We make robotics kits for schools and sell them through education dealers.
We need a small two-wheel robot car with an ultrasonic distance sensor, which pupils build, program and take apart again.

1. Volume is 1,000 kits a year. We are a small sheet-cutting shop. We can look after two new moulds at most, and nobody here has time to pre-assemble a chassis.
2. Pupils build it without glue or soldering, using one small screwdriver at most. It comes apart undamaged, and dealers can supply any piece singly.
3. Pupils can rearrange it and add to it. It takes the rods in our range, which need 4.8 mm holes.
4. Jumper wires apart, it is at most 190 mm long and 105 mm wide. It weighs at most 220 g with its battery.
5. It runs at 0.3 m/s or more on a level floor, climbs a 5 degree ramp and turns round in a lane 300 mm wide.
6. It detects a wall from 100 mm to 1 m ahead of its nose. Our lessons use the HC-SR04 module: board 45.5 x 20.5 mm, two 16 mm cans 26.5 mm apart.
7. The controller keeps the Uno R3 outline (68.6 x 53.3 mm), header places and USB-B socket. Pupils wire it with 2.54 mm jumpers and a 170-point breadboard, 47 x 35 x 8.5 mm.
8. It runs on one 9 V block of any make: 48.5 mm long, 24.5 to 26.5 by 15.5 to 17.5 mm across. Pupils change it without dismantling the car. It lasts 45 minutes of driving. A half-used battery must not restart the program when the wheels start, and a reversed one must do no harm.
9. It withstands 5 N down on any contact as a jumper goes in, 35 N from a USB plug, and a 10 N sideways tug on a wheel.

**Design reasoning**

**Turning in a 300 mm lane**

The lane settles the running gear. With a steered front axle, a wheelbase of about 94 mm and 30 degrees of lock, the turning centre lies 94 / tan 30 = 163 mm from the centreline. The outer front corner then sweeps a circle of more than 450 mm. Two driven wheels running against each other turn the car about the middle of their axle instead, so only the farthest corner counts. I put the axle 48.7 mm behind the middle of a 144 x 72 mm deck. The nose corner is then about 125 mm away, which makes a 251 mm circle. A single ball carries the nose, because a second pair of fixed wheels would scrub sideways in every turn.

For the drives I compare bare gearmotors with 9 g continuous-rotation servos. A gearmotor needs a separate driver board, since a controller pin cannot feed it. The servo has its own bridge, needs one signal wire and measures 22.8 x 12.2 mm. At 5 V it gives 120 rpm. On a 59 mm tyre that is 2 x π x 0.0295 = 0.185 m a second for each turn a second, or 0.37 m/s.

The car weighs 195 g, or 1.9 N. I estimate that 63% rests on the axle, about 0.6 N a tyre. With a friction of 1, a tyre slips at 0.6 x 0.0295 = 0.018 N m. The servo stalls at 0.13 N m and its motor gives 0.043 N m steadily, but its acetal teeth bear only about 0.025 N m for long. The tyre therefore slips before the teeth suffer. A 5 degree ramp asks 1.9 x 0.087 / 2 x 0.0295 = 0.0024 N m a wheel, plus the drag of the ball.

**A deck that takes a peg either way**

A moulded tray would use one of the two moulds, and I need both elsewhere. Spacers and screws would make the build slow and need tools. So the chassis is flat sheet, laser cut: plates lie flat, holders stand on edge, and pegs join them.

The deck has 53 stars, each of two crossed slots 6.8 x 3.25 mm, alternating with 52 round holes of 4.8 mm for the rods. Neighbours are 9 mm apart, which leaves 3.2 mm of plate between a star's tip and a hole. A 3 mm piece fits a star along or across the car.

Deck and beam are 3 mm acrylic, which is stiff and does not have to flex. The weakest row keeps 30.4 mm of its 72 mm width. With 5 N in the middle of the 94 mm between axle and ball, the stress is (5 x 94 / 4) / (30.4 x 9 / 6) = 2.6 MPa. The USB plug's 35 N, 19 mm up, asks more: 35 x 19 / 45.6 = 15 MPa. How far the stars' corners raise that towards acrylic's 70 MPa or so is to be worked out before release.

The pegs do flex, so everything upright is 3 mm acetal. A peg is 6.6 mm wide and split into two 1.25 mm prongs. Each prong gives way by 0.5 mm to pass the star and then catches behind the plate. I estimate a strain below 4% at its root, too close to breaking for acrylic. The catch is a 45 degree ramp, so it draws the piece tight and lets go again when pulled or pinched. Sheet thickness varies, so stars and half laps are set to the measured acetal and the catches to the measured acrylic.

**Holding bought parts without screws**

Each servo lies on its side with its ears against the outside of a mount, which hangs from the deck by two pegs. One tie runs across under the deck and has a bay for each servo. Its shoulders keep both mounts upright, its sprung arms press the cases up, and a hook at each end lies over the gear cover to take a tug on the wheel.

The battery hangs across the car between ball and axle, because breadboard and controller fill the top. Two C-shaped mounts hold it. Their spring gap is 16.6 mm, so a 17.5 mm battery is gripped. A 15.5 mm one has 1.1 mm of play but stays behind 2.3 mm of lip. A cross-piece with a tooth at each end of the case takes the push and pull of the snap connector.

On top, the sensor's cans press into two open rings, and a notch under its board stops it pitching when jumpers go on. The breadboard sits between two hooked posts, on a rest that runs along it. The controller tucks under a stiff front hook, which takes the USB plug's push, and a sprung rear post draws it down. The servo tie passes between the heads of that mount's peg, so they cannot close and let go.

The 19 mm nylon ball is bought. Two acetal pieces cross around it and make four fingers, and a slotted holder keeps them square under a beam 10 mm below the deck.

The moulds go to the wheel and tyre. The servo's spline has 21 teeth only 0.25 mm deep, too fine to laser in sheet, so the wheel is injection moulded in ABS. The tyre is moulded silicone, held by a rib on the rim. One bought 2 x 7 screw holds each wheel.

**One small battery, two hungry starts**

The 5 V rail carries up to 1.2 A as both servos start. A linear regulator would draw all of that from the battery, and a half-used one, at 7.6 V and 3.5 ohm, would fall to 7.6 - 1.2 x 3.5 = 3.4 V. So the controller has a 2 A step-down converter. Even then such a battery can give at most 7.6² / (4 x 3.5) = 4.1 W, while the rail asks for 5 x 1.2 = 6 W. The rail must sag, to about 3.8 V. The chips therefore get 5 V from a step-up converter of their own. A keyed plug, a resettable fuse and a series diode come first on the board. Converters, fuse and diode aren't in the model yet; their types and places must be fixed.

The servo leads come up round the left edge of the deck and pass under a clip. The battery leads run round the right edge and under the controller to its rear edge. Jumpers stand in free loops.

**Building it and changing the battery**

The controller mount goes in first, since the tie has to pass between its peg heads. Servos, tie and mounts snap in from below as one unit, then the caster and the battery holder. The boards, breadboard and sensor go on from above, then wheels and wires. The servos' standstill trimmers face each other, so they are set before the servos go into the tie. To change the battery, a pupil presses its front edge down and draws it forward. Between the caster's cage and the tips of the mounts' lower arms there is about 30 mm for its 26.5 mm width, so it drops out there.

**Against the brief**

- Tooling: met, with two moulds, flat sheet, bought parts and a controller board that a board assembler supplies ready soldered. Volume: open until the laser hours for a kit's 19 sheet pieces are worked out.
- Hand building: met. Hub screws and trimmers need one small screwdriver. Coming apart undamaged, time after time, is to be tested. So are single spares: slots and catches are set to each batch of sheet, so a piece from a later batch may fit an older car looser or tighter.
- Rearranging, and 4.8 mm rods: met, with the deck's 53 stars and 52 holes of 4.8 mm.
- Size: met, at 167 mm to the USB socket, about 170 mm over the battery leads, and 94 mm wide.
- Mass: met by budget, at 195 g; to be weighed.
- Speed: met, at 0.37 m/s. Lane: met, at 251 mm. Ramp: met on torque; the ball's drag is to be tested.
- Sensing: to be tested. The ball hangs 3 mm higher than the treads, so the car stands 1.8 degrees nose down. The sensor's axis starts 63 mm up and meets the floor at about 2 m. It is still about 30 mm up at 1 m, but rough carpet may echo; spacer clips 3 mm taller would level the car.
- Controller, jumper and breadboard fits: met, as drawn for 68.58 x 53.34 mm, 2.54 mm pitch and 47 x 35 x 8.5 mm.
- Battery: all sizes fit, and it changes in place. Driving takes 0.2 to 0.3 A, so 45 minutes use 0.15 to 0.23 Ah of 0.55 Ah; real capacity at that current is to be tested. The program's supply should hold through a start, and the diode should block a reversed battery; both are to be tested.
- 5 N on a contact: to be tested. At the controller's front left corner it lifts the rear post with about 3 N. On the rearmost contacts it lifts the car's nose, so the pupil must steady the car or a rear skid be added: the buyer has yet to choose.
- 35 N on the USB socket: to be tested. It acts 19 mm above the deck and pulls the peg with 35 x 19 / 16 = 42 N, which relies on the locked heads.
- 10 N tug on a wheel: to be tested. About 0.7 mm of hook lies over the cover, and I expect the arm to give 0.3 mm. At the tread, more than about 3 N also tilts the servo in its bay until the wheel is let go. The tilt at 10 N has to be calculated, and the hook deepened if it slips off.

Three more weak spots stay open. A wheel forced by hand can strip the servo's plastic teeth; metal gears are to be priced. The sensor shares the servos' rail, so on a half-used battery it may miss an echo during a start; it should run off the chips' converter. There is no switch: the program stops the wheels, or someone pulls the battery snap. I still have to ask the buyer whether schools need one.

design.py (build123d, millimetres) builds the pieces and their assembly, and ends with product, the parts list, where each made piece names the folder of its shop programs. Its other words: bodies: what moves as one, the first standing still; joins: how the copies of a body hold; joints: a tree, each at 0 in the pose drawn; couples: gears, screws, belts and cables; rolls: how it runs on the floor; cables: drawn only; order: each copy with the way it comes from, and how far; show: about six seconds of the product at work; slack: loose by nature, but captive; along: threaded on before the wire is fixed; yearly: how many are made in a year; spec: the ratings, loads, sizes and flows of such a product; drives: what moves each axis. Part 1 of 2:

FILE: design.py
"""Two-wheel ultrasonic robot car with a snap-together chassis. The sensor looks along -y; +x is the car's left."""

import math

from build123d import *


# Sheets, and the grid of stars and round holes that all pieces share
SHEET = 3  # white acetal, set to each batch as measured; stars and half laps follow it
PLATE = 3  # red acrylic, set to each batch as measured; the pegs' catches follow it
PLAY = 0.25  # of a sheet in a slot, and under a hook
GRID = 18  # from star to star along a row
STEP = GRID / 2  # from a star to the next round hole
STAR_L, STAR_W = 6.8, SHEET + PLAY  # each of the two crossed slots
STAR_TIP_R, STAR_ROOT_R = 0.3, 0.6
ROD_HOLE = 4.8  # for the kit's rods
PLATE_R = 2.5
DECK_COLUMNS, DECK_ROWS = 4, 8
DECK_W, DECK_L = DECK_COLUMNS * GRID, DECK_ROWS * GRID
DECK_TOP = 45.5
DECK_UNDER = DECK_TOP - PLATE
EDGE_X = 3 * STEP  # the outer columns of stars

# Split snap peg
PEG_W = 6.6
PEG_HEAD, HEAD_GAP = 3.4, 2.2  # height beyond the sheet, and room between the two heads
BARB = 0.6
PRONG = 1.25
PEG_DRAW = 0.25  # the barb's 45 degree catch starts so far inside the sheet, and draws the shoulder tight
SLIT_DEEP = 3.9  # into a narrow foot
RELIEF_W, RELIEF_DEEP = 2.2, 2  # frees a prong from a wide shoulder
ROOT_W, ROOT_DEEP = 0.8, 1  # rounds a prong's root beside a narrow shoulder
FOOT_W = 10
SQUEEZE = 0.3  # a sprung jaw is cut this much closer than what it grips, and is drawn as cut
HOOK = 0.6  # reaches past its jaw

# Beam and caster
SPACER_H = 10
BEAM_Y = -5 * STEP
BEAM_TOP = DECK_UNDER - SPACER_H
BALL_D, BALL_Z = 19, 13
BALL_PLAY = 0.2  # on the radius
FORK_W, CROSS_W = 29, 25
CAGE_TOP = BEAM_TOP - PLATE - SHEET - BALL_Z  # above the ball's centre
CAGE_LAP = BALL_D / 2 + SHEET  # where the two cage pieces meet
CAGE_LAP_R = 0.25  # in the lap of the cross, which bends as the ball goes in
CAGE_TIP = 5  # below the ball's centre
CAGE_MOUTH = 17.8  # between the finger tips
TONGUE_W = 10
HOLDER_L, HOLDER_W, HOLDER_D = 32, 9.2, 16

# 9 g micro servo; its origin lies on the output's axis, under the ears
SERVO_L, SERVO_W, SERVO_WALL = 22.8, 12.2, 0.9
SERVO_MID = -5.3  # the case's middle
SERVO_EARS, EAR_T, EAR_PITCH, EAR_HOLE = 32.3, 2.5, 27.8, 2
SERVO_TOP, SERVO_SEAM, SERVO_BOTTOM = 6.8, -12.4, -15.9
COLLAR_D, COLLAR_TOP, TURRET_D = 11.8, 10.8, 5.6
SPLINE_D, SPLINE_ROOT, SPLINE_TEETH, SPLINE_TOP, SPLINE_L = 4.8, 4.3, 21, 13.8, 2.6  # micro servo spline, 21 teeth
CASE_SCREW_D, CASE_SCREW_L, CASE_POST_D, CASE_POST_IN = 1, 19, 2.2, 1.3
MOTOR_D, MOTOR_FLATS, MOTOR_L, MOTOR_SHAFT = 10, 8, 12, 1
GEAR_PIN_D, GEAR_PIN_L, GEAR_PIN_SUNK = 1.2, 13.2, 3
OUTPUT_PIN_L = 11
GEAR_PLAY, BACKLASH = 0.05, 0.12  # in the bores; off each tooth, in modules
DRIVER_L, DRIVER_W, DRIVER_T, DRIVER_Z = 20.6, 7, 0.8, -14.2
TRIMMER_X, LEAD_Z = 0.6, -12.85
STAGES = [(0.2, 11, 45), (0.2, 14, 46), (0.25, 12, 36), (0.3, 10, 30)]  # module, pinion and wheel from the motor out
STAGE_Z = [(0.3, 1.3), (1.6, 2.8), (3.2, 4.7), (5.1, 9.3)]  # where each stage's wheel lies
CENTRES = [module * (pinion + wheel) / 2 for module, pinion, wheel in STAGES]
RATIOS = [wheel / pinion for _, pinion, wheel in STAGES]  # 121 to 1 in all
MIDDLE_X = -CENTRES[1]
MOTOR_X = MIDDLE_X - CENTRES[0]
CASE_POSTS = [(SERVO_MID + i * (SERVO_L / 2 - CASE_POST_IN), j * (SERVO_W / 2 - CASE_POST_IN)) for i in (-1, 1) for j in (-1, 1)]

# Wheel; its origin lies in its middle plane, z outward
TYRE_D, WHEEL_W, TYRE_EDGE_R, TYRE_LIP_R = 59, 7, 1.6, 1
RIM_D, RIM_BORE = 53.5, 48.5
RIB_H, RIB_W = 0.9, 2  # keeps the tyre on the rim
TYRE_STRETCH = 1.2  # moulded this much smaller than the rim
SPOKES, SPOKE_W, SPOKE_T, SPOKE_ROOT_R = 5, 6, 3, 1.2
SPOKE_SLOT_W, SPOKE_SLOT_FROM, SPOKE_SLOT_TO = 2.2, 11, 22.5
HUB_D, HUB_HOLE, HUB_HOLE_PITCH = 19.5, 2.8, 13
BOSS_D, BOSS_H, BOSS_ROOT_R, SOCKET_FLOOR, SPLINE_PLAY = 8, 3.5, 0.8, 1, 0.1
SCREW_D, SCREW_L, SCREW_HOLE, SCREW_POCKET, SCREW_SEAT = 2, 7, 2.2, 4.8, 1.6
PILOT_D, PILOT_DEEP = 1.6, 5  # in the servo's output
DRAFT = 1
WHEEL_TURN = 117
AXLE_Z = 30
SERVO_Y = 6 * STEP
AXLE_Y = SERVO_Y + SERVO_MID
EARS_X = EDGE_X + SHEET / 2
WHEEL_OUT = SPLINE_TOP + SOCKET_FLOOR  # from the servo's ears to the wheel's middle plane
WING_W, WING_DEEP = 53, 26
SERVO_JAW, SERVO_JAW_GAP, SERVO_SQUEEZE, SERVO_HOOK = 2.7, 2.4, 0.15, 0.75
BAY_TOP = AXLE_Z + SERVO_W / 2 - DECK_UNDER  # the servo's upper side, from the deck
TIE_ARM, TIE_SQUEEZE, TIE_HOOK, TIE_TONGUE, TIE_ROOT_R = 3.6, 0.35, 1.35, 2, 0.8

# HC-SR04 sensor; its origin lies in the middle of the board's front face
SENSOR_L, SENSOR_H, PCB_T = 45.5, 20.5, 1.6
SENSOR_HOLE, SENSOR_HOLE_IN, SENSOR_PAD = 2, 1.9, 3
CAN_D, CAN_L, CAN_PITCH, CAN_MOUTH = 16, 12, 26.5, 13
SENSOR_Y, SENSOR_RISE = -48.6, 21  # its face, and its axis above the deck
SENSOR_MOUNT_Y = -6 * STEP
RING_W, RING_PAST = 2.7, 20  # the open rings reach so many degrees past the cans' centres
RING_SQUEEZE = 0.5  # on the diameter
YOKE_LOW, YOKE_HIGH, STEM_W = 3.8, 8.3, 6
YOKE_SLIT = 5  # the peg's slit reaches into the stiff yoke

# Contacts at 2.54 mm pitch
PITCH, PIN, PIN_OUT, PIN_TAIL, PIN_HOLE = 2.54, 0.64, 6, 3, 1
HOUSING_W, HOUSING_L, SOCKET_H = 2.5, 14, 8.5
SENSOR_PIN_Y, SENSOR_BAR_Y, SENSOR_PLUG_Y = 8.7, 9.5, 12.8
JUMPER_D, LEAD_D, BATTERY_WIRE_D = 1.4, 1.1, 1.4

# Keyed battery plug and its side-entry socket, JST PH with two ways; their origin is the middle of the socket's mouth, on the board
PH_PITCH, PH_PIN, PH_HOLE, PH_PIN_IN, PH_TAIL = 2, 0.5, 0.75, 6.25, 3.4
PH_W, PH_H, PH_BODY, PH_L, PH_WALL, PH_DEEP = 5.9, 4.8, 6, 7.6, 0.55, 4.85
PH_KEY, PH_GRIP, PH_PLAY = 2.2, 2, 0.1

# 170-point breadboard
BREAD_L, BREAD_W, BREAD_H, BREAD_ROWS, BREAD_GAP = 47, 35, 8.5, 17, 3 * PITCH
BREAD_X, BREAD_Y, BREAD_MOUNT_Y = -2 * STEP, -21.4, -2 * STEP
BAR_H = 4.5  # the bar of a mount, between deck and load
POST_H = 17
POST_SQUEEZE = 0.25
SKID_END, SKID_NECK, SKID_CHEEK, SKID_NOTCH = -4.5, 1.5, 2.3, 2  # the rest under the breadboard

# 6LR61 battery and its snap
BATTERY_W, BATTERY_D, BATTERY_L, BATTERY_CASE, BATTERY_R = 26.5, 17.5, 48.5, 46.2, 2.2
BATTERY_RIM, BATTERY_SEAM = 1.4, 1
STUD_PITCH, STUD_D, STUD_SOCKET, SNAP_L, SNAP_W, SNAP_TOP = 12.7, 5.8, 8.6, 26, 13, 51.7
BATTERY_Y = STEP / 2
BATTERY_MOUNT_X = GRID  # a mount to each side of the middle
BATTERY_GRIP = 16.6  # IEC 60086 allows 24.5 to 26.5 by 15.5 to 17.5: a thicker battery is gripped, and the thinnest is shut in behind 2.3 of the lip
BATTERY_JAW, BATTERY_LIP, BATTERY_NOSE_Y = 3.5, 3.4, 3
STOP_Y = (PEG_W + STAR_W) / 2 + BARB  # the stop lies beside the mounts' pegs
STOP_TOOTH, STOP_AT_BASE, STOP_AT_SNAP = 3, 3, 2  # its teeth: their width, and how deep each catches
LEAD_WAY_X, LEAD_WAY_W, LEAD_WAY_H = STEP, 7, 1.8  # the right servo's lead crosses the stop here

# Controller, to the Uno R3 outline and header places; its origin is the corner by the barrel jack
UNO_L, UNO_W = 68.58, 53.34
UNO_OUTLINE = [(0, 0), (66.04, 0), (66.04, 2.54), (UNO_L, 5.08), (UNO_L, 37.85), (66.04, 40.39), (66.04, 51.82), (64.52, UNO_W), (0, UNO_W)]
UNO_HOLES, UNO_HOLE_D = [(13.97, 2.54), (15.24, 50.8), (66.04, 7.62), (66.04, 35.56)], 3.2
POWER_AT, ANALOGUE_AT, HIGH_AT, LOW_AT = (27.94, 2.54), (50.8, 2.54), (18.8, 50.8), (45.72, 50.8)  # each strip's first contact
STRIPS = [(POWER_AT, 8), (ANALOGUE_AT, 6), (HIGH_AT, 10), (LOW_AT, 8)]
PROGRAM_AT = [(64.9, 27.94, 0), (18.2, 45.6, 90)]  # the two programming headers, and how they are turned
CHIP_AT, CHIP_PINS, CHIP_ROWS, CHIP_HOLE = (46.36, 16.38), 14, 7.62, 0.8  # DIP-28
CHIP_L, CHIP_W, CHIP_T, CHIP_SEAT = 34.8, 6.8, 3.3, 3.8
USB_AT, USB_L, USB_W, USB_H = (-6.35, 38.1), 16.3, 12, 11  # USB type B; the middle of its mouth
USB_PINS = [(x, y) for x in (13.05, 15.05) for y in (-1.25, 1.25)]
USB_LUGS, USB_PIN_HOLE, USB_LUG_HOLE = [(10.34, -6.02), (10.34, 6.02)], 0.92, 2.33
JACK_AT, JACK_L, JACK_W, JACK_H, JACK_AXIS = (-2, 7.62), 14.2, 9, 11, 6.5  # for a 5.5 x 2.1 barrel plug; the middle of its mouth
JACK_TAGS = [(13.7, 0, 90), (7.7, 0, 90), (10.7, -4.7, 0)]
INLET_AT = (0, 16)  # the battery's socket, under the rear edge
UNO_Y, UNO_RISE = SERVO_Y, 12
UNO_HELD = 30.3  # where the mount crosses the board, between jack and USB socket
UNO_POST_W, UNO_POST_H, UNO_ARM = 3.6, 18.3, 3.2
UNO_LEDGE, TAIL_ROOM, TAIL_BAY, UNO_FOOT, UNO_HOOK, UNO_SPRING = 1.5, 1.7, 6.5, 17, 0.9, 4.5
REST_REACH, REST_PAD, REST_FOOT, REST_LAP, REST_LIP, REST_TAILS = 14.5, 4, 7, 7, 3, 3.6

# Wire clip
CLIP_Y, CLIP_REACH, CLIP_GAP, CLIP_H = STEP, 31.5, 2.8, 6.6


# ---------------------------------------------------------------- outlines that pieces share


def outline(*corners, mirrored=False):
    """A face through corners (x, y) or (x, y, radius); mirrored, they are its right half."""
    if mirrored:
        corners += tuple((-x, *rest) for x, *rest in reversed(corners) if x)
    with BuildSketch() as face:
        Polygon(*[corner[:2] for corner in corners], align=None)
        for x, y, *radius in corners:
            if radius:
                fillet(face.vertices().sort_by_distance((x, y, 0))[0], radius[0])
    return face.sketch


def star():
    """Two crossed slots, which take a peg either way round."""
    end, side = STAR_L / 2, STAR_W / 2
    quarter = [(side, end, STAR_TIP_R), (side, side, STAR_ROOT_R), (end, side, STAR_TIP_R)]
    return outline(*quarter, *[(x, -y, r) for x, y, r in reversed(quarter)], mirrored=True)


def grid_holes(columns, rows):
    """Places of the stars and of the round holes, which alternate like the squares of a chessboard."""
    places = [(i, j) for j in range(2 * rows - 1) for i in range(2 * columns - 1)]
    return [[((i - columns + 1) * STEP, (j - rows + 1) * STEP) for i, j in places if (i + j) % 2 == kind] for kind in (0, 1)]


def peg(grip=PLATE, gap=HEAD_GAP):
    """Two barbed prongs that stand on y = 0 and pass through sheets of that thickness; gap lies between their heads."""
    side, catch, top = PEG_W / 2, grip - PEG_DRAW, grip + PEG_HEAD
    tip = side - 0.3
    round_off = (tip - gap / 2) / 2
    prong = outline((side - PRONG, 0), (side, 0), (side, catch), (side + BARB, catch + BARB), (side + BARB, grip + 1, 1), (tip, top, round_off),
                    (gap / 2, top, round_off), (gap / 2, grip + 1.2, 0.5), (side - PRONG, grip, 0.5))
    with BuildSketch() as prongs:
        add(prong)
        mirror(prong, Plane.YZ)
    return prongs.sketch


def peg_slit(deep=SLIT_DEEP, reliefs=False):
    """The round-ended cuts below y = 0 that give a peg's prongs their length and round their roots."""
    notch_w, notch_deep = (RELIEF_W, deep) if reliefs else (ROOT_W, ROOT_DEEP)
    with BuildSketch() as cuts:
        RectangleRounded(PEG_W - 2 * PRONG, 2 * deep, 1.5)
        with GridLocations(PEG_W + notch_w, 0, 2, 1):
            SlotOverall(2 * notch_deep, notch_w, rotation=90)
    return cuts.sketch


def spur(module, teeth, turn):
    """Involute teeth of 20 degrees, with backlash; one tooth points to the angle turn."""
    pressure, pitch = math.radians(20), module * teeth / 2
    base, tip, root = pitch * math.cos(pressure), pitch + module, pitch - 1.25 * module
    start = max(base, root)

    def flank(radius, side):
        roll = math.acos(min(base / radius, 1))
        half = (math.pi / 2 - BACKLASH) / teeth + math.tan(pressure) - pressure - math.tan(roll) + roll
        return Vector(radius * math.cos(half), side * radius * math.sin(half))

    with BuildSketch() as tooth:
        with BuildLine():
            for side in (-1, 1):
                ThreePointArc(*[flank(radius, side) for radius in (start, pitch, tip)])
            Line(flank(tip, -1), flank(tip, 1))
            Polyline(flank(start, -1), flank(root - module, -1), flank(root - module, 1), flank(start, 1))
        make_face()
    with BuildSketch() as gear:
        Circle(root)
        with PolarLocations(0, teeth, start_angle=turn):
            add(tooth.sketch)
    return gear.sketch


def spline(turn=0, play=0):
    """The serrations of the servo's output."""
    angles = [math.radians(turn) + math.pi * k / SPLINE_TEETH for k in range(2 * SPLINE_TEETH)]
    return outline(*[(d / 2 * math.cos(a), d / 2 * math.sin(a)) for a, d in zip(angles, (SPLINE_D + play, SPLINE_ROOT + play) * SPLINE_TEETH)])


# ---------------------------------------------------------------- chassis, laser cut


def make_deck():
    stars, rounds = grid_holes(DECK_COLUMNS, DECK_ROWS)
    cross = star()
    with BuildPart() as deck:
        with BuildSketch():
            RectangleRounded(DECK_W, DECK_L, PLATE_R)
            with Locations(*stars):
                add(cross, mode=Mode.SUBTRACT)
            with Locations(*rounds):
                Circle(ROD_HOLE / 2, mode=Mode.SUBTRACT)
        extrude(amount=PLATE)
    return deck.part


def make_beam():
    stars, rounds = grid_holes(DECK_COLUMNS, 1)
    cross = star()
    with BuildPart() as beam:
        with BuildSketch() as plan:
            RectangleRounded(DECK_W, GRID, PLATE_R)
            with Locations(*stars):
                add(cross, mode=Mode.SUBTRACT)
            with Locations(*rounds, (-DECK_W / 2, 0), (DECK_W / 2, 0)):  # half a hole notches each end
                Circle(ROD_HOLE / 2, mode=Mode.SUBTRACT)
            fillet([v for v in plan.vertices() if abs(v.X) > DECK_W / 2 - 0.1 and abs(v.Y) < ROD_HOLE], 2)
        extrude(amount=PLATE)
    return beam.part


def make_spacer_clip():
    prongs, slit = peg(), peg_slit()
    with BuildPart() as clip:
        with BuildSketch():
            RectangleRounded(FOOT_W, SPACER_H, 0.5)
            with Locations(Pos(0, SPACER_H / 2), Pos(0, -SPACER_H / 2) * Rot(Z=180)):
                add(slit, mode=Mode.SUBTRACT)
                add(prongs)
        extrude(amount=SHEET / 2, both=True)
    return clip.part


def cage(width, top):
    """Two fingers round the ball, whose centre is the origin; it bears on the top of their arch."""
    side, mouth = width / 2, CAGE_MOUTH / 2
    blank = outline((side - 0.5, top, 0.3), (side, 0, 12), (mouth + 3, -CAGE_TIP, 1.2), mirrored=True)
    lead_in = outline((mouth, 0), (mouth, 0.9 - CAGE_TIP), (mouth + 0.7, -CAGE_TIP), mirrored=True)
    with BuildSketch() as fingers:
        add(blank)
        with Locations((0, -BALL_PLAY)):
            Circle(BALL_D / 2 + BALL_PLAY, mode=Mode.SUBTRACT)
        add(lead_in, mode=Mode.SUBTRACT)
    return fingers.sketch


def make_caster_fork():
    fingers, prongs, slit = cage(FORK_W, CAGE_TOP), peg(PLATE + SHEET), peg_slit(RELIEF_DEEP)
    with BuildPart() as fork:
        with BuildSketch():
            add(fingers)
            with Locations((0, CAGE_LAP)):  # half lap
                Rectangle(STAR_W, CAGE_TOP, align=(Align.CENTER, Align.MIN), mode=Mode.SUBTRACT)
            with Locations((-STEP, CAGE_TOP), (STEP, CAGE_TOP)):  # pegs through holder and beam
                add(slit, mode=Mode.SUBTRACT)
                add(prongs)
        extrude(amount=SHEET / 2, both=True)
    return fork.part


def make_caster_cross():
    shoulder = CAGE_TOP - PLAY
    fingers = cage(CROSS_W, shoulder)
    tongue = outline((TONGUE_W / 2, shoulder + SHEET, 0.8), (TONGUE_W / 2, shoulder), mirrored=True)
    with BuildPart() as cross:
        with BuildSketch():
            add(fingers)
            add(tongue)
            RectangleRounded(STAR_W, CAGE_LAP, CAGE_LAP_R, align=(Align.CENTER, Align.MIN), mode=Mode.SUBTRACT)  # half lap
        extrude(amount=SHEET / 2, both=True)
    return cross.part


def make_caster_holder():
    with BuildPart() as holder:  # keeps fork and cross square
        with BuildSketch():
            SlotOverall(HOLDER_L, HOLDER_W)
            Circle(HOLDER_D / 2)
            with GridLocations(GRID, 0, 2, 1):
                RectangleRounded(PEG_W + 2 * BARB + PLAY, STAR_W, STAR_TIP_R, mode=Mode.SUBTRACT)
            RectangleRounded(STAR_W, TONGUE_W + PLAY, STAR_TIP_R, mode=Mode.SUBTRACT)
        extrude(amount=SHEET)
    return holder.part


def make_servo_mount():
    """Hangs from y = 0. The car's weight bears on the bar; two jaws between the wings squeeze the case's ends and hook under it."""
    top, bottom, wing = BAY_TOP, BAY_TOP - SERVO_W, WING_W / 2
    side, jaw = SERVO_L / 2 + PLAY, SERVO_L / 2 - SERVO_SQUEEZE
    blank = outline((wing - 0.5, 0, 3), (wing - 0.5, top - 2, 3), (wing - 1.5, top - 5.5, 1), (wing + 0.5, top - 9, 1.2), (wing - 4.5, bottom, 4),
                    (side + SERVO_JAW - 0.5, -WING_DEEP, 1), mirrored=True)
    window = outline((side, top, 0.8), (side, bottom + 5), (jaw, bottom + 3), (jaw, bottom - PLAY), (jaw - SERVO_HOOK, bottom - PLAY),
                     (jaw - SERVO_HOOK, bottom - 1.5, 1), (side + 0.5, -WING_DEEP), mirrored=True)
    prongs, slit = peg(), peg_slit(RELIEF_DEEP, reliefs=True)
    with BuildPart() as mount:
        with BuildSketch() as profile:
            add(blank)
            add(window, mode=Mode.SUBTRACT)
            with Locations((0, top)):  # takes the tie's tongue
                RectangleRounded(STAR_W, 2 * (TIE_TONGUE + PLAY), STAR_TIP_R, mode=Mode.SUBTRACT)
            with Locations((0, top - WING_DEEP / 2)), GridLocations(2 * (side + SERVO_JAW) + SERVO_JAW_GAP, 0, 2, 1):  # frees each jaw
                SlotOverall(WING_DEEP, SERVO_JAW_GAP, rotation=90, mode=Mode.SUBTRACT)
            fillet([v for v in profile.vertices() if v.Y < bottom and abs(abs(v.X) - side - SERVO_JAW - SERVO_JAW_GAP) < 0.01], 1)
            with GridLocations(GRID, 0, 2, 1):
                add(slit, mode=Mode.SUBTRACT)
                add(prongs)
        extrude(amount=SHEET / 2, both=True)
    return mount.part


def make_servo_tie():
    """Hangs from y = 0 across the car and keeps both servos in line. Each is pushed into its bay along its axle; a sprung arm presses the case up
    and hooks over the gear cover, so that the ears stay on the mount"""
    top, bottom = BAY_TOP, BAY_TOP - SERVO_W
    shoulder, cap, cover = EDGE_X - STAR_W / 2, EARS_X + SERVO_BOTTOM - TIE_ROOT_R, EARS_X + SERVO_TOP + PLAY / 2
    tongue = [(shoulder, 0, 0.5), (shoulder, top + TIE_TONGUE, 0.3), (EARS_X, top + TIE_TONGUE, 0.8), (EARS_X, top, 0.5)]
    bay = [(cap, top, TIE_ROOT_R), (cap, bottom, TIE_ROOT_R), (cap + 3, bottom), (EDGE_X, bottom + TIE_SQUEEZE), (EARS_X, bottom), (cover, bottom)]
    hook = [(cover, bottom + TIE_HOOK), (cover + 0.8, bottom + TIE_HOOK, 0.5), (cover + 3.3, bottom - 0.4, 0.5), (cover + 3.3, bottom - 2, 1)]
    body = outline(*tongue, *bay, *hook, (cap + 3, bottom - TIE_ARM, 20), mirrored=True)
    with BuildPart() as tie:
        with BuildSketch():
            add(body)
        extrude(amount=SHEET / 2, both=True)
    return tie.part


def make_battery_mount():
    """Hangs from y = 0, open to the front. The nose on its sprung arm, drawn as cut, presses the battery up to the bar, behind the lip"""
    front, rear = BATTERY_Y - BATTERY_W / 2, BATTERY_Y + BATTERY_W / 2 + PLAY
    shelf, nose, at = -BAR_H - BATTERY_D - PLAY, -BAR_H - BATTERY_GRIP, BATTERY_NOSE_Y
    lip = [(front - 5, 0, 1), (front - 5, -BAR_H, 1), (front - 1, -BAR_H - BATTERY_LIP, 0.5), (front, -BAR_H - BATTERY_LIP, 0.4), (front, -BAR_H, 0.5)]
    arm = [(rear, -BAR_H, 1), (rear, shelf, 1.5), (at + 1.5, shelf, 0.5), (at + 0.5, nose, 0.5), (at - 0.5, nose, 0.8), (at - 5, shelf - 1.6, 0.3), (at - 5, shelf - 2.6, 0.3)]
    body = outline(*lip, *arm, (rear + BATTERY_JAW, shelf - BATTERY_JAW, 4), (rear + BATTERY_JAW, 0, 1.5))
    prongs, slit = peg(), peg_slit(RELIEF_DEEP, reliefs=True)
    with BuildPart() as mount:
        with BuildSketch():
            add(body)
            add(slit, mode=Mode.SUBTRACT)
            with Locations((STOP_Y, 0)):  # half lap for the stop
                RectangleRounded(STAR_W, 2 * RELIEF_DEEP, STAR_ROOT_R, mode=Mode.SUBTRACT)
            add(prongs)
        extrude(amount=SHEET / 2, both=True)
    return mount.part


def make_battery_stop():
    """Hangs from y = 0 across the car, trapped between the deck and both mounts. A tooth at each end of the case takes the snap's push and pull"""
    base, terminals, under = BATTERY_L / 2 + PLAY, BATTERY_L / 2 - BATTERY_CASE - PLAY, PLAY - BAR_H
    body = outline((base + STOP_TOOTH, 0, 0.5), (base + STOP_TOOTH, -BAR_H - 1, 1), (base + 1.2, -BAR_H - STOP_AT_BASE, 0.5), (base, -BAR_H - STOP_AT_BASE, 0.3), (base, under, 0.3),
                   (terminals, under, 0.3), (terminals, -BAR_H - STOP_AT_SNAP), (terminals - STOP_TOOTH, -BAR_H - STOP_AT_SNAP, 1), (terminals - STOP_TOOTH, 0, 0.5))
    with BuildPart() as stop:
        with BuildSketch():
            add(body)
            with Locations((0, PLAY - RELIEF_DEEP)), GridLocations(2 * BATTERY_MOUNT_X, 0, 2, 1):  # half laps
                RectangleRounded(STAR_W, BAR_H, STAR_TIP_R, align=(Align.CENTER, Align.MAX), mode=Mode.SUBTRACT)
            with Locations((LEAD_WAY_X, 0)):
                RectangleRounded(LEAD_WAY_W, 2 * LEAD_WAY_H, 1, mode=Mode.SUBTRACT)
        extrude(amount=SHEET / 2, both=True)
    return stop.part


def make_sensor_mount():
    """Stands on y = 0: a yoke with an open ring for each can."""
    outer, inner = (CAN_PITCH + STEM_W) / 2, (CAN_PITCH - STEM_W) / 2
    yoke = outline((FOOT_W / 2, 0, 0.5), (FOOT_W / 2, YOKE_LOW, 1.5), (outer, YOKE_LOW, 1.5), (outer, SENSOR_RISE - CAN_D / 2),
                   (inner, SENSOR_RISE - CAN_D / 2), (inner, YOKE_HIGH, 1.5), mirrored=True)
    ring_arc = CenterArc((0, 0), (CAN_D + RING_W - RING_SQUEEZE) / 2, 180 - RING_PAST, 180 + 2 * RING_PAST)
    prongs, slit = peg(), peg_slit(YOKE_SLIT)
    with BuildPart() as mount:
        with BuildSketch():
            add(yoke)
            with Locations((0, SENSOR_RISE - RING_SQUEEZE / 2)), GridLocations(CAN_PITCH, 0, 2, 1):  # each can lies on its ring's bottom
                SlotArc(ring_arc, RING_W)
            with Locations(Rot(Z=180)):
                add(slit, mode=Mode.SUBTRACT)
                add(prongs)
        extrude(amount=SHEET / 2, both=True)
    return mount.part


def make_breadboard_mount():
    """Stands on y = 0: a bar with two hooked posts. The left post stands behind the breadboard's tab."""
    side, jaw, top = BREAD_W / 2, BREAD_W / 2 - POST_SQUEEZE, BAR_H + BREAD_H
    body = outline((side + 3.3, 0, 1.5), (side + 3.3, BAR_H + 3, 20), (side + 4.3, POST_H, 1), (side + 2, POST_H, 1), (jaw - HOOK, top + 1, 0.5),
                   (jaw - HOOK, top + PLAY), (side, top + PLAY), (jaw, top - 1.2), (side + 0.8, top - 3), (side + 0.8, BAR_H, 0.8), mirrored=True)
    prongs, slit = peg(gap=STAR_W), peg_slit(RELIEF_DEEP, reliefs=True)  # the rest goes in between the heads
    with BuildPart() as mount:
        with BuildSketch():
            add(body)
            with Locations(Rot(Z=180)):
                add(slit, mode=Mode.SUBTRACT)
                add(prongs)
        extrude(amount=SHEET / 2, both=True)
    return mount.part


def make_breadboard_rest():
    """Lies on the deck along the car, through the slit of the mount's peg, and bears the breadboard over most of its length.
    Its post stops the breadboard, and a notch in the post takes the sensor board's lower edge"""
    stop, edge = BREAD_Y - BREAD_L / 2 - PLAY, SENSOR_RISE - SENSOR_H / 2
    face, back, top = SENSOR_Y - PLAY / 2, SENSOR_Y + PCB_T + PLAY / 2, edge + SKID_NOTCH
    post = [(stop, BAR_H, 0.5), (stop, top, 0.5), (back, top, 0.6), (back, edge), (face, edge), (face, top, 0.6), (face - SKID_CHEEK, top, 1), (face - SKID_CHEEK, 0, 1)]
    body = outline((SKID_END, 0, 0.5), (SKID_END, BAR_H, 0.5), *post)
    with BuildPart() as rest:
        with BuildSketch():
            add(body)
            with Locations((BREAD_MOUNT_Y, SKID_NECK)):  # half lap
                RectangleRounded(STAR_W, BAR_H, STAR_TIP_R, align=(Align.CENTER, Align.MIN), mode=Mode.SUBTRACT)
        extrude(amount=SHEET / 2, both=True)
    return rest.part


def make_controller_mount():
    """Stands on y = 0 along the car. The board tucks under the stiff front hook, which takes a plug's push; the sprung rear post draws it down on the bed."""
    end, top, floor = UNO_L / 2, UNO_RISE + PCB_T, UNO_RISE - TAIL_ROOM
    jaw, bed, under, back = end - SQUEEZE, end - TAIL_BAY, floor - UNO_ARM, end + UNO_SPRING
    front = [(-UNO_FOOT, 0, 1), (-UNO_FOOT - 4, under, 4), (-end - UNO_POST_W, under, 1.5), (-end - UNO_POST_W, UNO_POST_H, 1.2), (-end - 1, UNO_POST_H, 1),
             (UNO_HOOK - end, top + 1.4, 1), (UNO_HOOK - end, top + PLAY / 2), (-end, top + PLAY / 2), (-end, UNO_RISE), (UNO_LEDGE - end, UNO_RISE),
             (UNO_LEDGE - end, floor, 0.8), (-bed, floor, 0.8), (-bed, UNO_RISE, 0.5)]
    rear = [(bed, UNO_RISE, 0.5), (bed, UNO_SPRING, 2), (end, UNO_SPRING, 2), (end, top - SQUEEZE), (jaw - HOOK, top + HOOK), (jaw - HOOK, top + 1.2, 0.5),
            (end + 1, UNO_POST_H, 1), (back - 1, UNO_POST_H, 1), (back, UNO_RISE, 20), (back, 0, 3)]
    body = outline(*front, *rear)
    prongs, slit = peg(gap=STAR_W), peg_slit(RELIEF_DEEP, reliefs=True)  # the servo tie passes between the heads and locks them
    with BuildPart() as mount:
        with BuildSketch():
            add(body)
            with Locations((0, REST_LAP)):  # half lap
                Rectangle(STAR_W, UNO_RISE, align=(Align.CENTER, Align.MIN), mode=Mode.SUBTRACT)
            with Locations(Rot(Z=180)):
                add(slit, mode=Mode.SUBTRACT)
                add(prongs)
        extrude(amount=SHEET / 2, both=True)
    return mount.part


def make_controller_rest():
    """Stands on y = 0 across the mount. Its pads bear the board; sideways, the board's right edge and the tails beside it lie between a lip and a pad"""
    edge, tails, floor, top = -UNO_HELD - PLAY / 2, REST_TAILS - UNO_HELD, UNO_RISE - TAIL_ROOM, UNO_RISE + PCB_T
    left = [(REST_FOOT, 0, 1), (REST_REACH, UNO_RISE - 3, 1), (REST_REACH, UNO_RISE, 0.5), (REST_REACH - REST_PAD, UNO_RISE, 0.5), (REST_REACH - REST_PAD, floor, 0.8)]
    right = [(tails + REST_PAD, floor, 0.8), (tails + REST_PAD, UNO_RISE, 0.5), (tails, UNO_RISE, 0.3), (tails, floor, 0.8), (edge, floor, 0.8), (edge, top, 0.8),
             (edge - REST_LIP, top, 1), (edge - REST_LIP, REST_LAP, 2), (tails, 0, 1)]
    body = outline(*left, *right)
    with BuildPart() as rest:
        with BuildSketch():
            add(body)
            Rectangle(STAR_W, 2 * (REST_LAP + PLAY), mode=Mode.SUBTRACT)
        extrude(amount=SHEET / 2, both=True)
    return rest.part


def make_wire_clip():
    """Stands on y = 0: an arm with a nose, under which the servo leads pass."""
    foot, tip = FOOT_W / 2, -CLIP_REACH
    body = outline((foot, 0, 0.5), (foot, CLIP_H, 2), (tip, CLIP_H, 2), (tip, 0.8, 1), (tip + 3, 0.8, 1), (tip + 3, CLIP_GAP, 0.8), (-foot, CLIP_GAP, 1), (-foot, 0, 0.5))
    prongs, slit = peg(), peg_slit()
    with BuildPart() as clip:
        with BuildSketch():
            add(body)
            with Locations(Rot(Z=180)):
                add(slit, mode=Mode.SUBTRACT)
                add(prongs)
        extrude(amount=SHEET / 2, both=True)
    return clip.part


# ---------------------------------------------------------------- wheel and tyre, moulded


def make_wheel():
    lean, half = math.tan(math.radians(DRAFT)) * WHEEL_W / 2, WHEEL_W / 2
    bore, seat = RIM_BORE / 2, RIM_D / 2
    side = [(bore + lean, half, 0.5), (seat - lean, half, 0.5), (seat, RIB_W / 2), (seat + RIB_H, RIB_W / 2 - 0.3)]
    rim, serrations = outline((bore, 0), *side, *[(r, -z, *rest) for r, z, *rest in reversed(side)]), spline(play=SPLINE_PLAY)
    with BuildPart() as wheel:
        with BuildSketch() as web:
            Circle(bore + 1)
            Circle(bore + 0.1, mode=Mode.SUBTRACT)
            Circle(HUB_D / 2)
            with PolarLocations(0, SPOKES):
                Rectangle(bore + 0.5, SPOKE_W, align=(Align.MIN, Align.CENTER))
            fillet([corner for window in web.face().inner_wires() for corner in window.vertices()], SPOKE_ROOT_R)
            with PolarLocations((SPOKE_SLOT_FROM + SPOKE_SLOT_TO) / 2, SPOKES):
                RectangleRounded(SPOKE_SLOT_TO - SPOKE_SLOT_FROM, SPOKE_SLOT_W, 0.8, mode=Mode.SUBTRACT)
            with GridLocations(0, HUB_HOLE_PITCH, 1, 2):
                Circle(HUB_HOLE / 2, mode=Mode.SUBTRACT)
        extrude(amount=SPOKE_T, taper=DRAFT)
        with BuildSketch(Plane.XZ):
            add(rim)
        revolve(axis=Axis.Z)
        with BuildSketch():
            Circle(BOSS_D / 2)
        extrude(amount=-BOSS_H, taper=DRAFT)
        fillet(wheel.edges().sort_by_distance((BOSS_D / 2, 0, 0))[0], BOSS_ROOT_R)
        with BuildSketch(Plane.XY.offset(-SOCKET_FLOOR)):  # socket for the 21-tooth servo spline
            add(serrations)
        extrude(amount=-BOSS_H, mode=Mode.SUBTRACT)
        with Locations((0, 0, -BOSS_H)):  # its lead-in
            Cone(SPLINE_D / 2 + 0.2, SPLINE_ROOT / 2, 0.45, align=(Align.CENTER, Align.CENTER, Align.MIN), mode=Mode.SUBTRACT)
        with Locations((0, 0, SPOKE_T)):
            CounterBoreHole(SCREW_HOLE / 2, SCREW_POCKET / 2, SPOKE_T - SCREW_SEAT)
    return wheel.part


def make_tyre():
    bore = (RIM_D - TYRE_STRETCH) / 2
    side = [(bore + RIB_H, RIB_W / 2 - 0.3), (bore, RIB_W / 2), (bore, WHEEL_W / 2, TYRE_LIP_R), (TYRE_D / 2, WHEEL_W / 2, TYRE_EDGE_R)]
    band = outline(*side, *[(r, -z, *rest) for r, z, *rest in reversed(side)])
    with BuildPart() as tyre:
        with BuildSketch(Plane.XZ):
            add(band)
        revolve(axis=Axis.Z)
    return tyre.part


# ---------------------------------------------------------------- bought: standard parts

ON_FLOOR = (Align.CENTER, Align.CENTER, Align.MIN)
HANGING = (Align.CENTER, Align.CENTER, Align.MAX)


def make_ball():
    with BuildPart() as ball:
        Sphere(BALL_D / 2)
    return ball.part


def make_hub_screw():
    with BuildPart() as screw:  # 2 x 7 pan head, for plastics; the thread that it forms grips it
        Cylinder(1.9, 1.6, align=ON_FLOOR)
        fillet(screw.edges().sort_by(Axis.Z)[-1], 0.8)
        Cylinder(SCREW_D / 2, SCREW_L, align=HANGING)
        chamfer(screw.edges().sort_by(Axis.Z)[0], 0.8, 1.6, reference=screw.faces().sort_by(Axis.Z)[0])
        with Locations((0, 0, 1.6)), PolarLocations(0, 2, angular_range=180):
            Box(2.1, 0.5, 1, align=HANGING, mode=Mode.SUBTRACT)
    return screw.part


# ---------------------------------------------------------------- bought: the servo


def case_room():
    """The room inside the case's walls, between the four screw posts."""
    with BuildSketch() as room:
        with Locations((SERVO_MID, 0)):
            Rectangle(SERVO_L - 2 * SERVO_WALL, SERVO_W - 2 * SERVO_WALL)
        with Locations(*CASE_POSTS):
            Circle(CASE_POST_D / 2, mode=Mode.SUBTRACT)
    return room.sketch


def motor_section():
    with BuildSketch() as can:
        Circle(MOTOR_D / 2)
        Rectangle(MOTOR_FLATS, MOTOR_D + 1, mode=Mode.INTERSECT)
    return can.sketch


def make_servo_body():
    room, pocket = case_room(), motor_section()
    with BuildPart() as body:
        with BuildSketch(), Locations((SERVO_MID, 0)):
            RectangleRounded(SERVO_L, SERVO_W, 0.6)
        extrude(amount=SERVO_SEAM)
        with BuildSketch(Plane.XY.offset(-1)):
            add(room)
        extrude(amount=SERVO_SEAM, mode=Mode.SUBTRACT)
        with Locations((MOTOR_X + 0.9, 0, -1)):  # saddle round the motor
            Box(MOTOR_FLATS + 3, SERVO_W - 1, 4, align=HANGING)
        with Locations((0, 0, -1)):  # boss of the output pin
            Cylinder(1.6, GEAR_PIN_SUNK, align=HANGING)
        with BuildSketch(Plane.XY.offset(-1)), Locations((MOTOR_X, 0)):
            add(pocket)
        extrude(amount=-MOTOR_L, mode=Mode.SUBTRACT)
        with Locations((MOTOR_X, 0)):
            Hole(1.5)
        with Locations((0, 0), (MIDDLE_X, 0)):
            Hole(GEAR_PIN_D / 2, GEAR_PIN_SUNK)
        with Locations(*CASE_POSTS):
            Hole(CASE_SCREW_D / 2 + 0.05)
        with Locations((SERVO_MID + SERVO_L / 2, 0, LEAD_Z)):  # where the lead comes out
            Box(3, 3 * LEAD_D + 0.4, LEAD_D + 0.4, mode=Mode.SUBTRACT)
    return body.part


def make_servo_cover():
    room = case_room()
    with BuildPart() as cover:
        with BuildSketch(), Locations((SERVO_MID, 0)):
            RectangleRounded(SERVO_L, SERVO_W, 0.6)
        extrude(amount=SERVO_TOP)
        with BuildSketch(), Locations((SERVO_MID, 0)):
            RectangleRounded(SERVO_EARS, SERVO_W, 1)
            with GridLocations(EAR_PITCH, 0, 2, 1):
                Circle(EAR_HOLE / 2, mode=Mode.SUBTRACT)
            with GridLocations(SERVO_EARS, 0, 2, 1):
                Rectangle(SERVO_EARS - EAR_PITCH, 1, mode=Mode.SUBTRACT)
        extrude(amount=EAR_T)
        Cylinder(COLLAR_D / 2, COLLAR_TOP, align=ON_FLOOR)
        with Locations((MIDDLE_X, 0)):
            Cylinder(TURRET_D / 2, COLLAR_TOP, align=ON_FLOOR)
        with BuildSketch():
            add(room)
        extrude(amount=SERVO_TOP - SERVO_WALL, mode=Mode.SUBTRACT)
        Cylinder(COLLAR_D / 2 - 0.8, COLLAR_TOP - 1, align=ON_FLOOR, mode=Mode.SUBTRACT)
        Hole((SPLINE_D + GEAR_PLAY) / 2)  # the output's plain bush
        with Locations((MIDDLE_X, 0)):
            Cylinder(TURRET_D / 2 - 0.7, STAGE_Z[3][1] + 2 * GEAR_PLAY, align=ON_FLOOR, mode=Mode.SUBTRACT)
            Cylinder(GEAR_PIN_D / 2, GEAR_PIN_L - GEAR_PIN_SUNK, align=ON_FLOOR, mode=Mode.SUBTRACT)
        with Locations(*CASE_POSTS):
            Cylinder(CASE_SCREW_D / 2, SERVO_TOP - 2, align=ON_FLOOR, mode=Mode.SUBTRACT)
    return cover.part


def make_servo_cap():
    room = case_room()
    with BuildPart() as cap:
        with BuildSketch(Plane.XY.offset(SERVO_BOTTOM)), Locations((SERVO_MID, 0)):
            RectangleRounded(SERVO_L, SERVO_W, 0.6)
        extrude(amount=SERVO_SEAM - SERVO_BOTTOM)
        with BuildSketch(Plane.XY.offset(SERVO_BOTTOM + SERVO_WALL)):
            add(room)
        extrude(amount=SERVO_SEAM - SERVO_BOTTOM, mode=Mode.SUBTRACT)
        with Locations(Plane.YX.offset(-SERVO_BOTTOM)), Locations(*[(y, x) for x, y in CASE_POSTS]):
            CounterBoreHole(CASE_SCREW_D / 2 + 0.05, CASE_SCREW_D, 0.7)
        with Locations((TRIMMER_X, 0, SERVO_BOTTOM)):  # a screwdriver reaches the trimmer
            Cylinder(1.2, 2 * SERVO_WALL, mode=Mode.SUBTRACT)
        with Locations((SERVO_MID + SERVO_L / 2, 0, LEAD_Z)):
            Box(3, 3 * LEAD_D + 0.4, LEAD_D + 0.4, mode=Mode.SUBTRACT)
    return cap.part


def make_servo_screw():
    with BuildPart() as screw:
        Cylinder(CASE_SCREW_D / 2, CASE_SCREW_L, align=ON_FLOOR)
        Cylinder(0.9, 0.6, align=HANGING)
        with Locations((0, 0, -0.6)), PolarLocations(0, 2, angular_range=180):
            Box(1.1, 0.25, 0.4, align=ON_FLOOR, mode=Mode.SUBTRACT)
    return screw.part


def make_servo_motor():
    can = motor_section()
    with BuildPart() as motor:
        with BuildSketch(Plane.XY.offset(-1)):
            add(can)
        extrude(amount=-MOTOR_L)
        with Locations((0, 0, -1)):
            Cylinder(1.5, 1, align=ON_FLOOR)  # front bush
        with Locations((0, -2.5, -1 - MOTOR_L), (0, 2.5, -1 - MOTOR_L)):
            Box(0.8, 0.3, 1.6, align=HANGING)  # brush tags
        Hole((MOTOR_SHAFT + GEAR_PLAY) / 2, MOTOR_L)
    return motor.part


def make_servo_pinion():
    teeth = spur(*STAGES[0][:2], 0)
    with BuildPart() as pinion:  # on the motor's shaft
        with BuildSketch(Plane.XY.offset(GEAR_PLAY)):
            add(teeth)
        extrude(amount=STAGE_Z[0][1] + 0.2)
        with Locations((0, 0, GEAR_PLAY)):
            Cylinder(MOTOR_SHAFT / 2, MOTOR_L, align=HANGING)
    return pinion.part


def stepped_gear(stage, foot, top, driven_from, drives_to):
    """The wheel of one stage under the pinion of the next; its hub stands on foot, and the angles point to its mates."""
    (module, _, teeth), (low, high) = STAGES[stage], STAGE_Z[stage]
    wheel, pinion = spur(module, teeth, driven_from + 180 / teeth), spur(*STAGES[stage + 1][:2], drives_to)
    with BuildPart() as gear:
        with BuildSketch(Plane.XY.offset(low)):
            add(wheel)
        extrude(amount=high - low)
        with BuildSketch(Plane.XY.offset(high)):
            add(pinion)
        extrude(amount=top - high)
        with Locations((0, 0, foot + GEAR_PLAY)):
            Cylinder(GEAR_PIN_D - 0.1, low - foot, align=ON_FLOOR)
        Cylinder((GEAR_PIN_D + GEAR_PLAY) / 2, top, align=ON_FLOOR, mode=Mode.SUBTRACT)
    return gear.part


def make_servo_first_gear():
    return stepped_gear(0, 0, STAGE_Z[1][1] + 0.1, 180, 0)


def make_servo_second_gear():
    return stepped_gear(1, 0, STAGE_Z[2][1] + 0.2, 180, 180)


def make_servo_third_gear():
    return stepped_gear(2, STAGE_Z[1][1] + 0.1, STAGE_Z[3][1] + GEAR_PLAY, 0, 0)


def make_servo_output():
    (module, _, teeth), (low, high) = STAGES[3], STAGE_Z[3]
    wheel, serrations, foot = spur(module, teeth, 180 + 180 / teeth), spline(WHEEL_TURN), STAGE_Z[2][1] + 0.2 + GEAR_PLAY
    with BuildPart() as output:
        with BuildSketch(Plane.XY.offset(low)):
            add(wheel)
        extrude(amount=high - low)
        with Locations((0, 0, foot)):
            Cylinder(1.5, low - foot, align=ON_FLOOR)
        with Locations((0, 0, high)):
            Cylinder(3.2, COLLAR_TOP - 1 - GEAR_PLAY - high, align=ON_FLOOR)  # thrust shoulder
            Cylinder(SPLINE_D / 2, SPLINE_TOP - SPLINE_L - high, align=ON_FLOOR)
        with BuildSketch(Plane.XY.offset(SPLINE_TOP)):
            add(serrations)
        extrude(amount=-SPLINE_L)
        Cylinder((GEAR_PIN_D + GEAR_PLAY) / 2, OUTPUT_PIN_L - GEAR_PIN_SUNK + 0.2, align=ON_FLOOR, mode=Mode.SUBTRACT)
        with Locations((0, 0, SPLINE_TOP)):
            Hole(PILOT_D / 2, PILOT_DEEP)
    return output.part


def gear_pin(length):
    with BuildPart() as pin, Locations((0, 0, -GEAR_PIN_SUNK)):
        Cylinder(GEAR_PIN_D / 2, length, align=ON_FLOOR)
    return pin.part


def make_servo_middle_pin():
    return gear_pin(GEAR_PIN_L)


def make_servo_output_pin():
    return gear_pin(OUTPUT_PIN_L)


def make_servo_driver():
    with BuildPart() as driver:
        with BuildSketch(Plane.XY.offset(DRIVER_Z)):
            with Locations((SERVO_MID, 0)):
                RectangleRounded(DRIVER_L, DRIVER_W, 0.5)
            with Locations((MOTOR_X, -2.5), (MOTOR_X, 2.5)):
                Rectangle(0.8, 0.3, mode=Mode.SUBTRACT)
            with Locations((TRIMMER_X, 0)):
                Circle(1.2, mode=Mode.SUBTRACT)
        extrude(amount=DRIVER_T)
    return driver.part


def make_servo_chip():
    with BuildPart() as chip, Locations((SERVO_MID + 0.8, 0, DRIVER_Z + DRIVER_T)):  # pulse decoder and H-bridge
        Box(4, 5, 1.5, align=ON_FLOOR)
    return chip.part


def make_servo_trimmer():
    with BuildPart() as trimmer, Locations((TRIMMER_X, 0, DRIVER_Z + DRIVER_T)):  # sets the standstill pulse
        Box(4.4, 4.4, 2.2, align=ON_FLOOR)
        Box(2, 0.5, 0.8, align=ON_FLOOR, mode=Mode.SUBTRACT)
    return trimmer.part


# ---------------------------------------------------------------- bought: the sensor


def make_sensor_board():
    with BuildPart() as board:
        with BuildSketch():
            Rectangle(SENSOR_L, SENSOR_H)
            with GridLocations(SENSOR_L - 2 * SENSOR_HOLE_IN, SENSOR_H - 2 * SENSOR_HOLE_IN, 2, 2):
                Circle(SENSOR_HOLE / 2, mode=Mode.SUBTRACT)
            with Locations((0, SENSOR_PIN_Y)), GridLocations(PITCH, 0, 4, 1):
                Circle(PIN_HOLE / 2, mode=Mode.SUBTRACT)
        extrude(amount=-PCB_T)
    return board.part


def make_sensor_pads():
    with BuildPart() as pads:  # tinned rings round the corner holes
        with BuildSketch(), GridLocations(SENSOR_L - 2 * SENSOR_HOLE_IN, SENSOR_H - 2 * SENSOR_HOLE_IN, 2, 2):
            Circle(SENSOR_PAD / 2)
            Circle(SENSOR_HOLE / 2, mode=Mode.SUBTRACT)
        extrude(amount=0.1)
    return pads.part


def make_sensor_can():
    with BuildPart() as can:
        Cylinder(CAN_D / 2, CAN_L, align=ON_FLOOR)
        fillet(can.edges().sort_by(Axis.Z)[-1], 0.6)
        Cylinder(CAN_D / 2 + 0.3, 0.8, align=ON_FLOOR)  # rolled foot
        with Locations((0, 0, CAN_L)):
            Hole(CAN_MOUTH / 2, CAN_L - 3)
        with Locations((0, 0, 3)):  # the vibrating cone behind the mesh
            Cone(1, 3.5, 4, align=ON_FLOOR)
    return can.part


def make_sensor_mesh():
    with BuildPart() as mesh:
        with BuildSketch(Plane.XY.offset(CAN_L - 0.5)):
            Circle(CAN_MOUTH / 2)
            with Locations(*[(x, y) for x in range(-5, 6) for y in range(-5, 6) if math.hypot(x, y) < CAN_MOUTH / 2 - 0.8]):
                Rectangle(0.45, 0.45, mode=Mode.SUBTRACT)
        extrude(amount=-0.3)
    return mesh.part


def make_sensor_crystal():
    with BuildPart() as crystal:
        with BuildSketch(), Locations((0, 2.8 - SENSOR_H / 2)):
            SlotOverall(10.2, 3.7)
        extrude(amount=3.5)
        fillet(crystal.faces().sort_by(Axis.Z)[-1].edges(), 0.5)
    return crystal.part


def make_sensor_chips():
    with BuildPart() as chips, Locations((0, -2, -PCB_T)), GridLocations(15, 0, 3, 1):  # sender, timer and amplifier
        Box(4, 9, 1.5, align=HANGING)
    return chips.part


def make_sensor_header():
    with BuildPart() as bar:
        with BuildSketch(Plane.XZ.offset(-SENSOR_BAR_Y)), Locations((0, -PCB_T - PITCH / 2)):
            Rectangle(4 * PITCH, PITCH)
            with GridLocations(PITCH, 0, 4, 1):
                Rectangle(PIN, PIN, mode=Mode.SUBTRACT)
        extrude(amount=-PITCH)
    return bar.part

def make_sensor_pins():
    with BuildPart() as pins:
        with Locations((0, SENSOR_PIN_Y)), GridLocations(PITCH, 0, 4, 1):
            with Locations((0, 0, 1.2)):
                Box(PIN, PIN, 1.2 + PCB_T + (PITCH + PIN) / 2, align=HANGING)
            with Locations((0, 0, -PCB_T - PITCH / 2)):
                Box(PIN, SENSOR_BAR_Y - SENSOR_PIN_Y + PITCH + PIN_OUT, PIN, align=(Align.CENTER, Align.MIN, Align.CENTER))
            Cone(0.95, 0.5, 0.8, align=ON_FLOOR)  # solder
    return pins.part


# ---------------------------------------------------------------- bought: breadboard, battery and plugs


def breadboard_strips():
    """The middle of each strip of five holes."""
    return GridLocations(BREAD_GAP + 4 * PITCH, PITCH, 2, BREAD_ROWS)


def make_breadboard():
    with BuildPart() as board:
        with BuildSketch():
            RectangleRounded(BREAD_W, BREAD_L, 1)
        extrude(amount=BREAD_H)
        with Locations((BREAD_W / 2, 0), Pos(0, BREAD_L / 2) * Rot(Z=90)):  # tabs that link boards
            Box(3, 3.4, 5, align=ON_FLOOR)
        with Locations((0, 0, BREAD_H)):
            Box(2.6, BREAD_L - 4, 2.5, align=HANGING, mode=Mode.SUBTRACT)
            with breadboard_strips(), GridLocations(PITCH, 0, 5, 1):
                Box(1.1, 1.1, 1.5, align=HANGING, mode=Mode.SUBTRACT)
        with Locations((0, 0, 1)), breadboard_strips():  # rooms of the clips
            Box(5 * PITCH - 0.5, 1.4, BREAD_H - 2.5, align=ON_FLOOR, mode=Mode.SUBTRACT)
    return board.part


def make_breadboard_clips():
    with BuildPart() as clips:
        with Locations((0, 0, 1)), breadboard_strips():
            Box(5 * PITCH - 0.5, PIN + 0.4, BREAD_H - 2.5, align=ON_FLOOR)
        with Locations((0, 0, 1.2)), breadboard_strips(), GridLocations(PITCH, 0, 5, 1):
            Box(PIN - 0.02, PIN - 0.02, BREAD_H, align=ON_FLOOR, mode=Mode.SUBTRACT)
    return clips.part


def make_battery():
    base = make_battery_base()
    with BuildPart() as battery:
        with BuildSketch():
            RectangleRounded(BATTERY_W, BATTERY_D, BATTERY_R)
        extrude(amount=BATTERY_CASE)
        chamfer(battery.faces().filter_by(Axis.Z).edges(), 0.5)
        with BuildSketch():  # the jacket is rolled over the base
            RectangleRounded(BATTERY_W - 2 * BATTERY_RIM, BATTERY_D - 2 * BATTERY_RIM, BATTERY_R - 0.5)
        extrude(amount=BATTERY_SEAM, mode=Mode.SUBTRACT)
        add(base, mode=Mode.SUBTRACT)
        with Locations((STUD_PITCH / 2, 0, BATTERY_CASE)):
            Cylinder(STUD_D / 2, BATTERY_L - BATTERY_CASE, align=ON_FLOOR)
        with BuildSketch(Plane.XY.offset(BATTERY_CASE)), Locations((-STUD_PITCH / 2, 0)):
            RegularPolygon(STUD_SOCKET / 2, 6)
            Circle(STUD_D / 2, mode=Mode.SUBTRACT)
        extrude(amount=BATTERY_L - BATTERY_CASE)
    return battery.part


def make_battery_base():
    with BuildPart() as base:  # insulating plate
        with BuildSketch(Plane.XY.offset(BATTERY_SEAM)):
            RectangleRounded(BATTERY_W - BATTERY_RIM, BATTERY_D - BATTERY_RIM, BATTERY_R - 0.5)
        extrude(amount=0.4 - BATTERY_SEAM)
    return base.part


def make_battery_snap():
    deep = BATTERY_L - BATTERY_CASE + 0.2
    with BuildPart() as snap:
        with BuildSketch(Plane.XY.offset(BATTERY_CASE)):
            RectangleRounded(SNAP_L, SNAP_W, 4)
        extrude(amount=SNAP_TOP - BATTERY_CASE)
        fillet(snap.faces().sort_by(Axis.Z)[-1].edges(), 1.2)
        with Locations((STUD_PITCH / 2, 0, BATTERY_CASE)):
            Cylinder(STUD_D / 2, deep, align=ON_FLOOR, mode=Mode.SUBTRACT)
        with Locations((-STUD_PITCH / 2, 0, BATTERY_CASE)):
            Cylinder(STUD_SOCKET / 2 + 0.1, deep, align=ON_FLOOR, mode=Mode.SUBTRACT)
            Cylinder(STUD_D / 2, deep, align=ON_FLOOR)
    return snap.part


def housing(ways, contacts):
    """A crimp housing that stands on z = 0, with a latch window a way; its wires leave at the top."""
    with BuildPart() as plug:
        Box(HOUSING_W + (ways - 1) * PITCH, HOUSING_W, HOUSING_L, align=ON_FLOOR)
        with GridLocations(PITCH, 0, ways, 1):
            with Locations((0, -HOUSING_W / 2, 5)):
                Box(1.4, 0.8, 2, mode=Mode.SUBTRACT)
                with GridLocations(1.15, 0, 2, 1):  # slits beside the latch's tongue
                    Box(0.25, 0.8, 4.5, align=ON_FLOOR, mode=Mode.SUBTRACT)
            with Locations((0, 0, HOUSING_L)):
                Box(1.7, 1.7, 1, align=HANGING, mode=Mode.SUBTRACT)
            if contacts == "pins":
                Box(PIN, PIN, PIN_OUT, align=HANGING)
            else:
                Box(PIN - 0.02, PIN - 0.02, PIN_OUT + 0.5, align=ON_FLOOR, mode=Mode.SUBTRACT)
    return plug.part


def make_jumper_pin():
    return housing(1, "pins")


def make_jumper_socket():
    return housing(1, "sockets")


def make_servo_plug():
    return housing(3, "sockets")


def make_battery_plug():
    side, low, high = PH_W / 2 - PH_WALL - PH_PLAY / 2, PH_WALL + PH_PLAY / 2, PH_H - PH_WALL - PH_PLAY / 2
    with BuildPart() as plug:  # comes crimped on the snap's leads
        with Locations((0, 0, PH_H / 2)):
            Box(PH_DEEP, 2 * side, high - low, align=(Align.MIN, Align.CENTER, Align.CENTER))
            chamfer(plug.faces().sort_by(Axis.X)[-1].edges(), 0.3)
            Box(PH_GRIP, PH_W - PH_PLAY, PH_H - 0.3, align=(Align.MAX, Align.CENTER, Align.CENTER))
        with Locations((0, 0, high)):  # key
            Box(PH_DEEP - 1.5, PH_KEY - PH_PLAY, PH_WALL - PH_PLAY, align=(Align.MIN, Align.CENTER, Align.MIN))
        with Locations((0, -PH_PITCH / 2, PH_H / 2), (0, PH_PITCH / 2, PH_H / 2)):
            with Locations((PH_DEEP, 0)):
                Box(PH_DEEP - 1, PH_PIN - 0.02, PH_PIN - 0.02, align=(Align.MAX, Align.CENTER, Align.CENTER), mode=Mode.SUBTRACT)
            with Locations((-PH_GRIP, 0)):
                Box(3, 1.6, 1.8, mode=Mode.SUBTRACT)
    return plug.part


# ---------------------------------------------------------------- the controller, and the large parts that are soldered to it


def chip_pins():
    return GridLocations(PITCH, CHIP_ROWS, CHIP_PINS, 2)


def make_controller_board():
    with BuildPart() as board:
        with BuildSketch():
            Polygon(*UNO_OUTLINE, align=None)
            with Locations(*UNO_HOLES):
                Circle(UNO_HOLE_D / 2, mode=Mode.SUBTRACT)
            with Locations(*[(x + k * PITCH, y) for (x, y), ways in STRIPS for k in range(ways)]):
                Circle(PIN_HOLE / 2, mode=Mode.SUBTRACT)
            with Locations(*[Pos(x, y) * Rot(Z=turn) for x, y, turn in PROGRAM_AT]), GridLocations(PITCH, PITCH, 2, 3):
                Circle(PIN_HOLE / 2, mode=Mode.SUBTRACT)
            with Locations(CHIP_AT), chip_pins():
                Circle(CHIP_HOLE / 2, mode=Mode.SUBTRACT)
            with Locations(USB_AT):
                with Locations(*USB_PINS):
                    Circle(USB_PIN_HOLE / 2, mode=Mode.SUBTRACT)
                with Locations(*USB_LUGS):
                    Circle(USB_LUG_HOLE / 2, mode=Mode.SUBTRACT)
            with Locations(JACK_AT), Locations(*[Pos(x, y) * Rot(Z=turn) for x, y, turn in JACK_TAGS]):
                SlotOverall(3, PIN_HOLE, mode=Mode.SUBTRACT)
            with Locations(INLET_AT), Locations((PH_PIN_IN, 0)), GridLocations(0, PH_PITCH, 1, 2):
                Circle(PH_HOLE / 2, mode=Mode.SUBTRACT)
        extrude(amount=PCB_T)
    return board.part


def socket_strip(ways):
    """Its first contact is the origin, and the others follow along +x."""
    with BuildPart() as strip:
        with Locations(((ways - 1) * PITCH / 2, 0)):
            Box(ways * PITCH, HOUSING_W, SOCKET_H, align=ON_FLOOR)
            with GridLocations(PITCH, 0, ways, 1):
                Box(PIN, PIN, PIN_TAIL, align=HANGING)
                with Locations((0, 0, SOCKET_H)):
                    Box(1.5, 1.5, 0.8, align=HANGING, mode=Mode.SUBTRACT)
                    Box(PIN - 0.02, PIN - 0.02, PIN_OUT + 0.5, align=HANGING, mode=Mode.SUBTRACT)
    return strip.part


def make_six_way_socket():
    return socket_strip(6)


def make_eight_way_socket():
    return socket_strip(8)


def make_ten_way_socket():
    return socket_strip(10)


def make_programming_header():
    with BuildPart() as bar:
        with BuildSketch():
            RectangleRounded(2 * PITCH, 3 * PITCH, 0.4)
            with GridLocations(PITCH, PITCH, 2, 3):
                Rectangle(PIN - 0.02, PIN - 0.02, mode=Mode.SUBTRACT)
        extrude(amount=PITCH)
    return bar.part


def make_programming_pins():
    with BuildPart() as pins, Locations((0, 0, -PIN_TAIL)), GridLocations(PITCH, PITCH, 2, 3):
        Box(PIN, PIN, PIN_TAIL + PITCH + PIN_OUT, align=ON_FLOOR)
    return pins.part


def make_chip_socket():
    with BuildPart() as socket:
        Box(CHIP_PINS * PITCH, CHIP_ROWS + PITCH, CHIP_SEAT, align=ON_FLOOR)
        with chip_pins():
            Box(0.6, 0.4, PIN_TAIL, align=HANGING)
            with Locations((0, 0, CHIP_SEAT)):
                Box(0.5, 0.28, 3, align=HANGING, mode=Mode.SUBTRACT)
    return socket.part


def make_microcontroller():
    with BuildPart() as chip:
        with Locations((0, 0, CHIP_SEAT + 0.3)):
            Box(CHIP_L, CHIP_W, CHIP_T, align=ON_FLOOR)
        chamfer(chip.faces().sort_by(Axis.Z)[-1].edges(), 0.3)
        with Locations((0, 0, CHIP_SEAT + 0.3 + CHIP_T)):
            with Locations((CHIP_L / 2, 0)):  # notch at pin 1
                Hole(1, 0.8)
            with GridLocations(20, 0, 2, 1):  # ejector marks
                Hole(1.5, 0.15)
    return chip.part
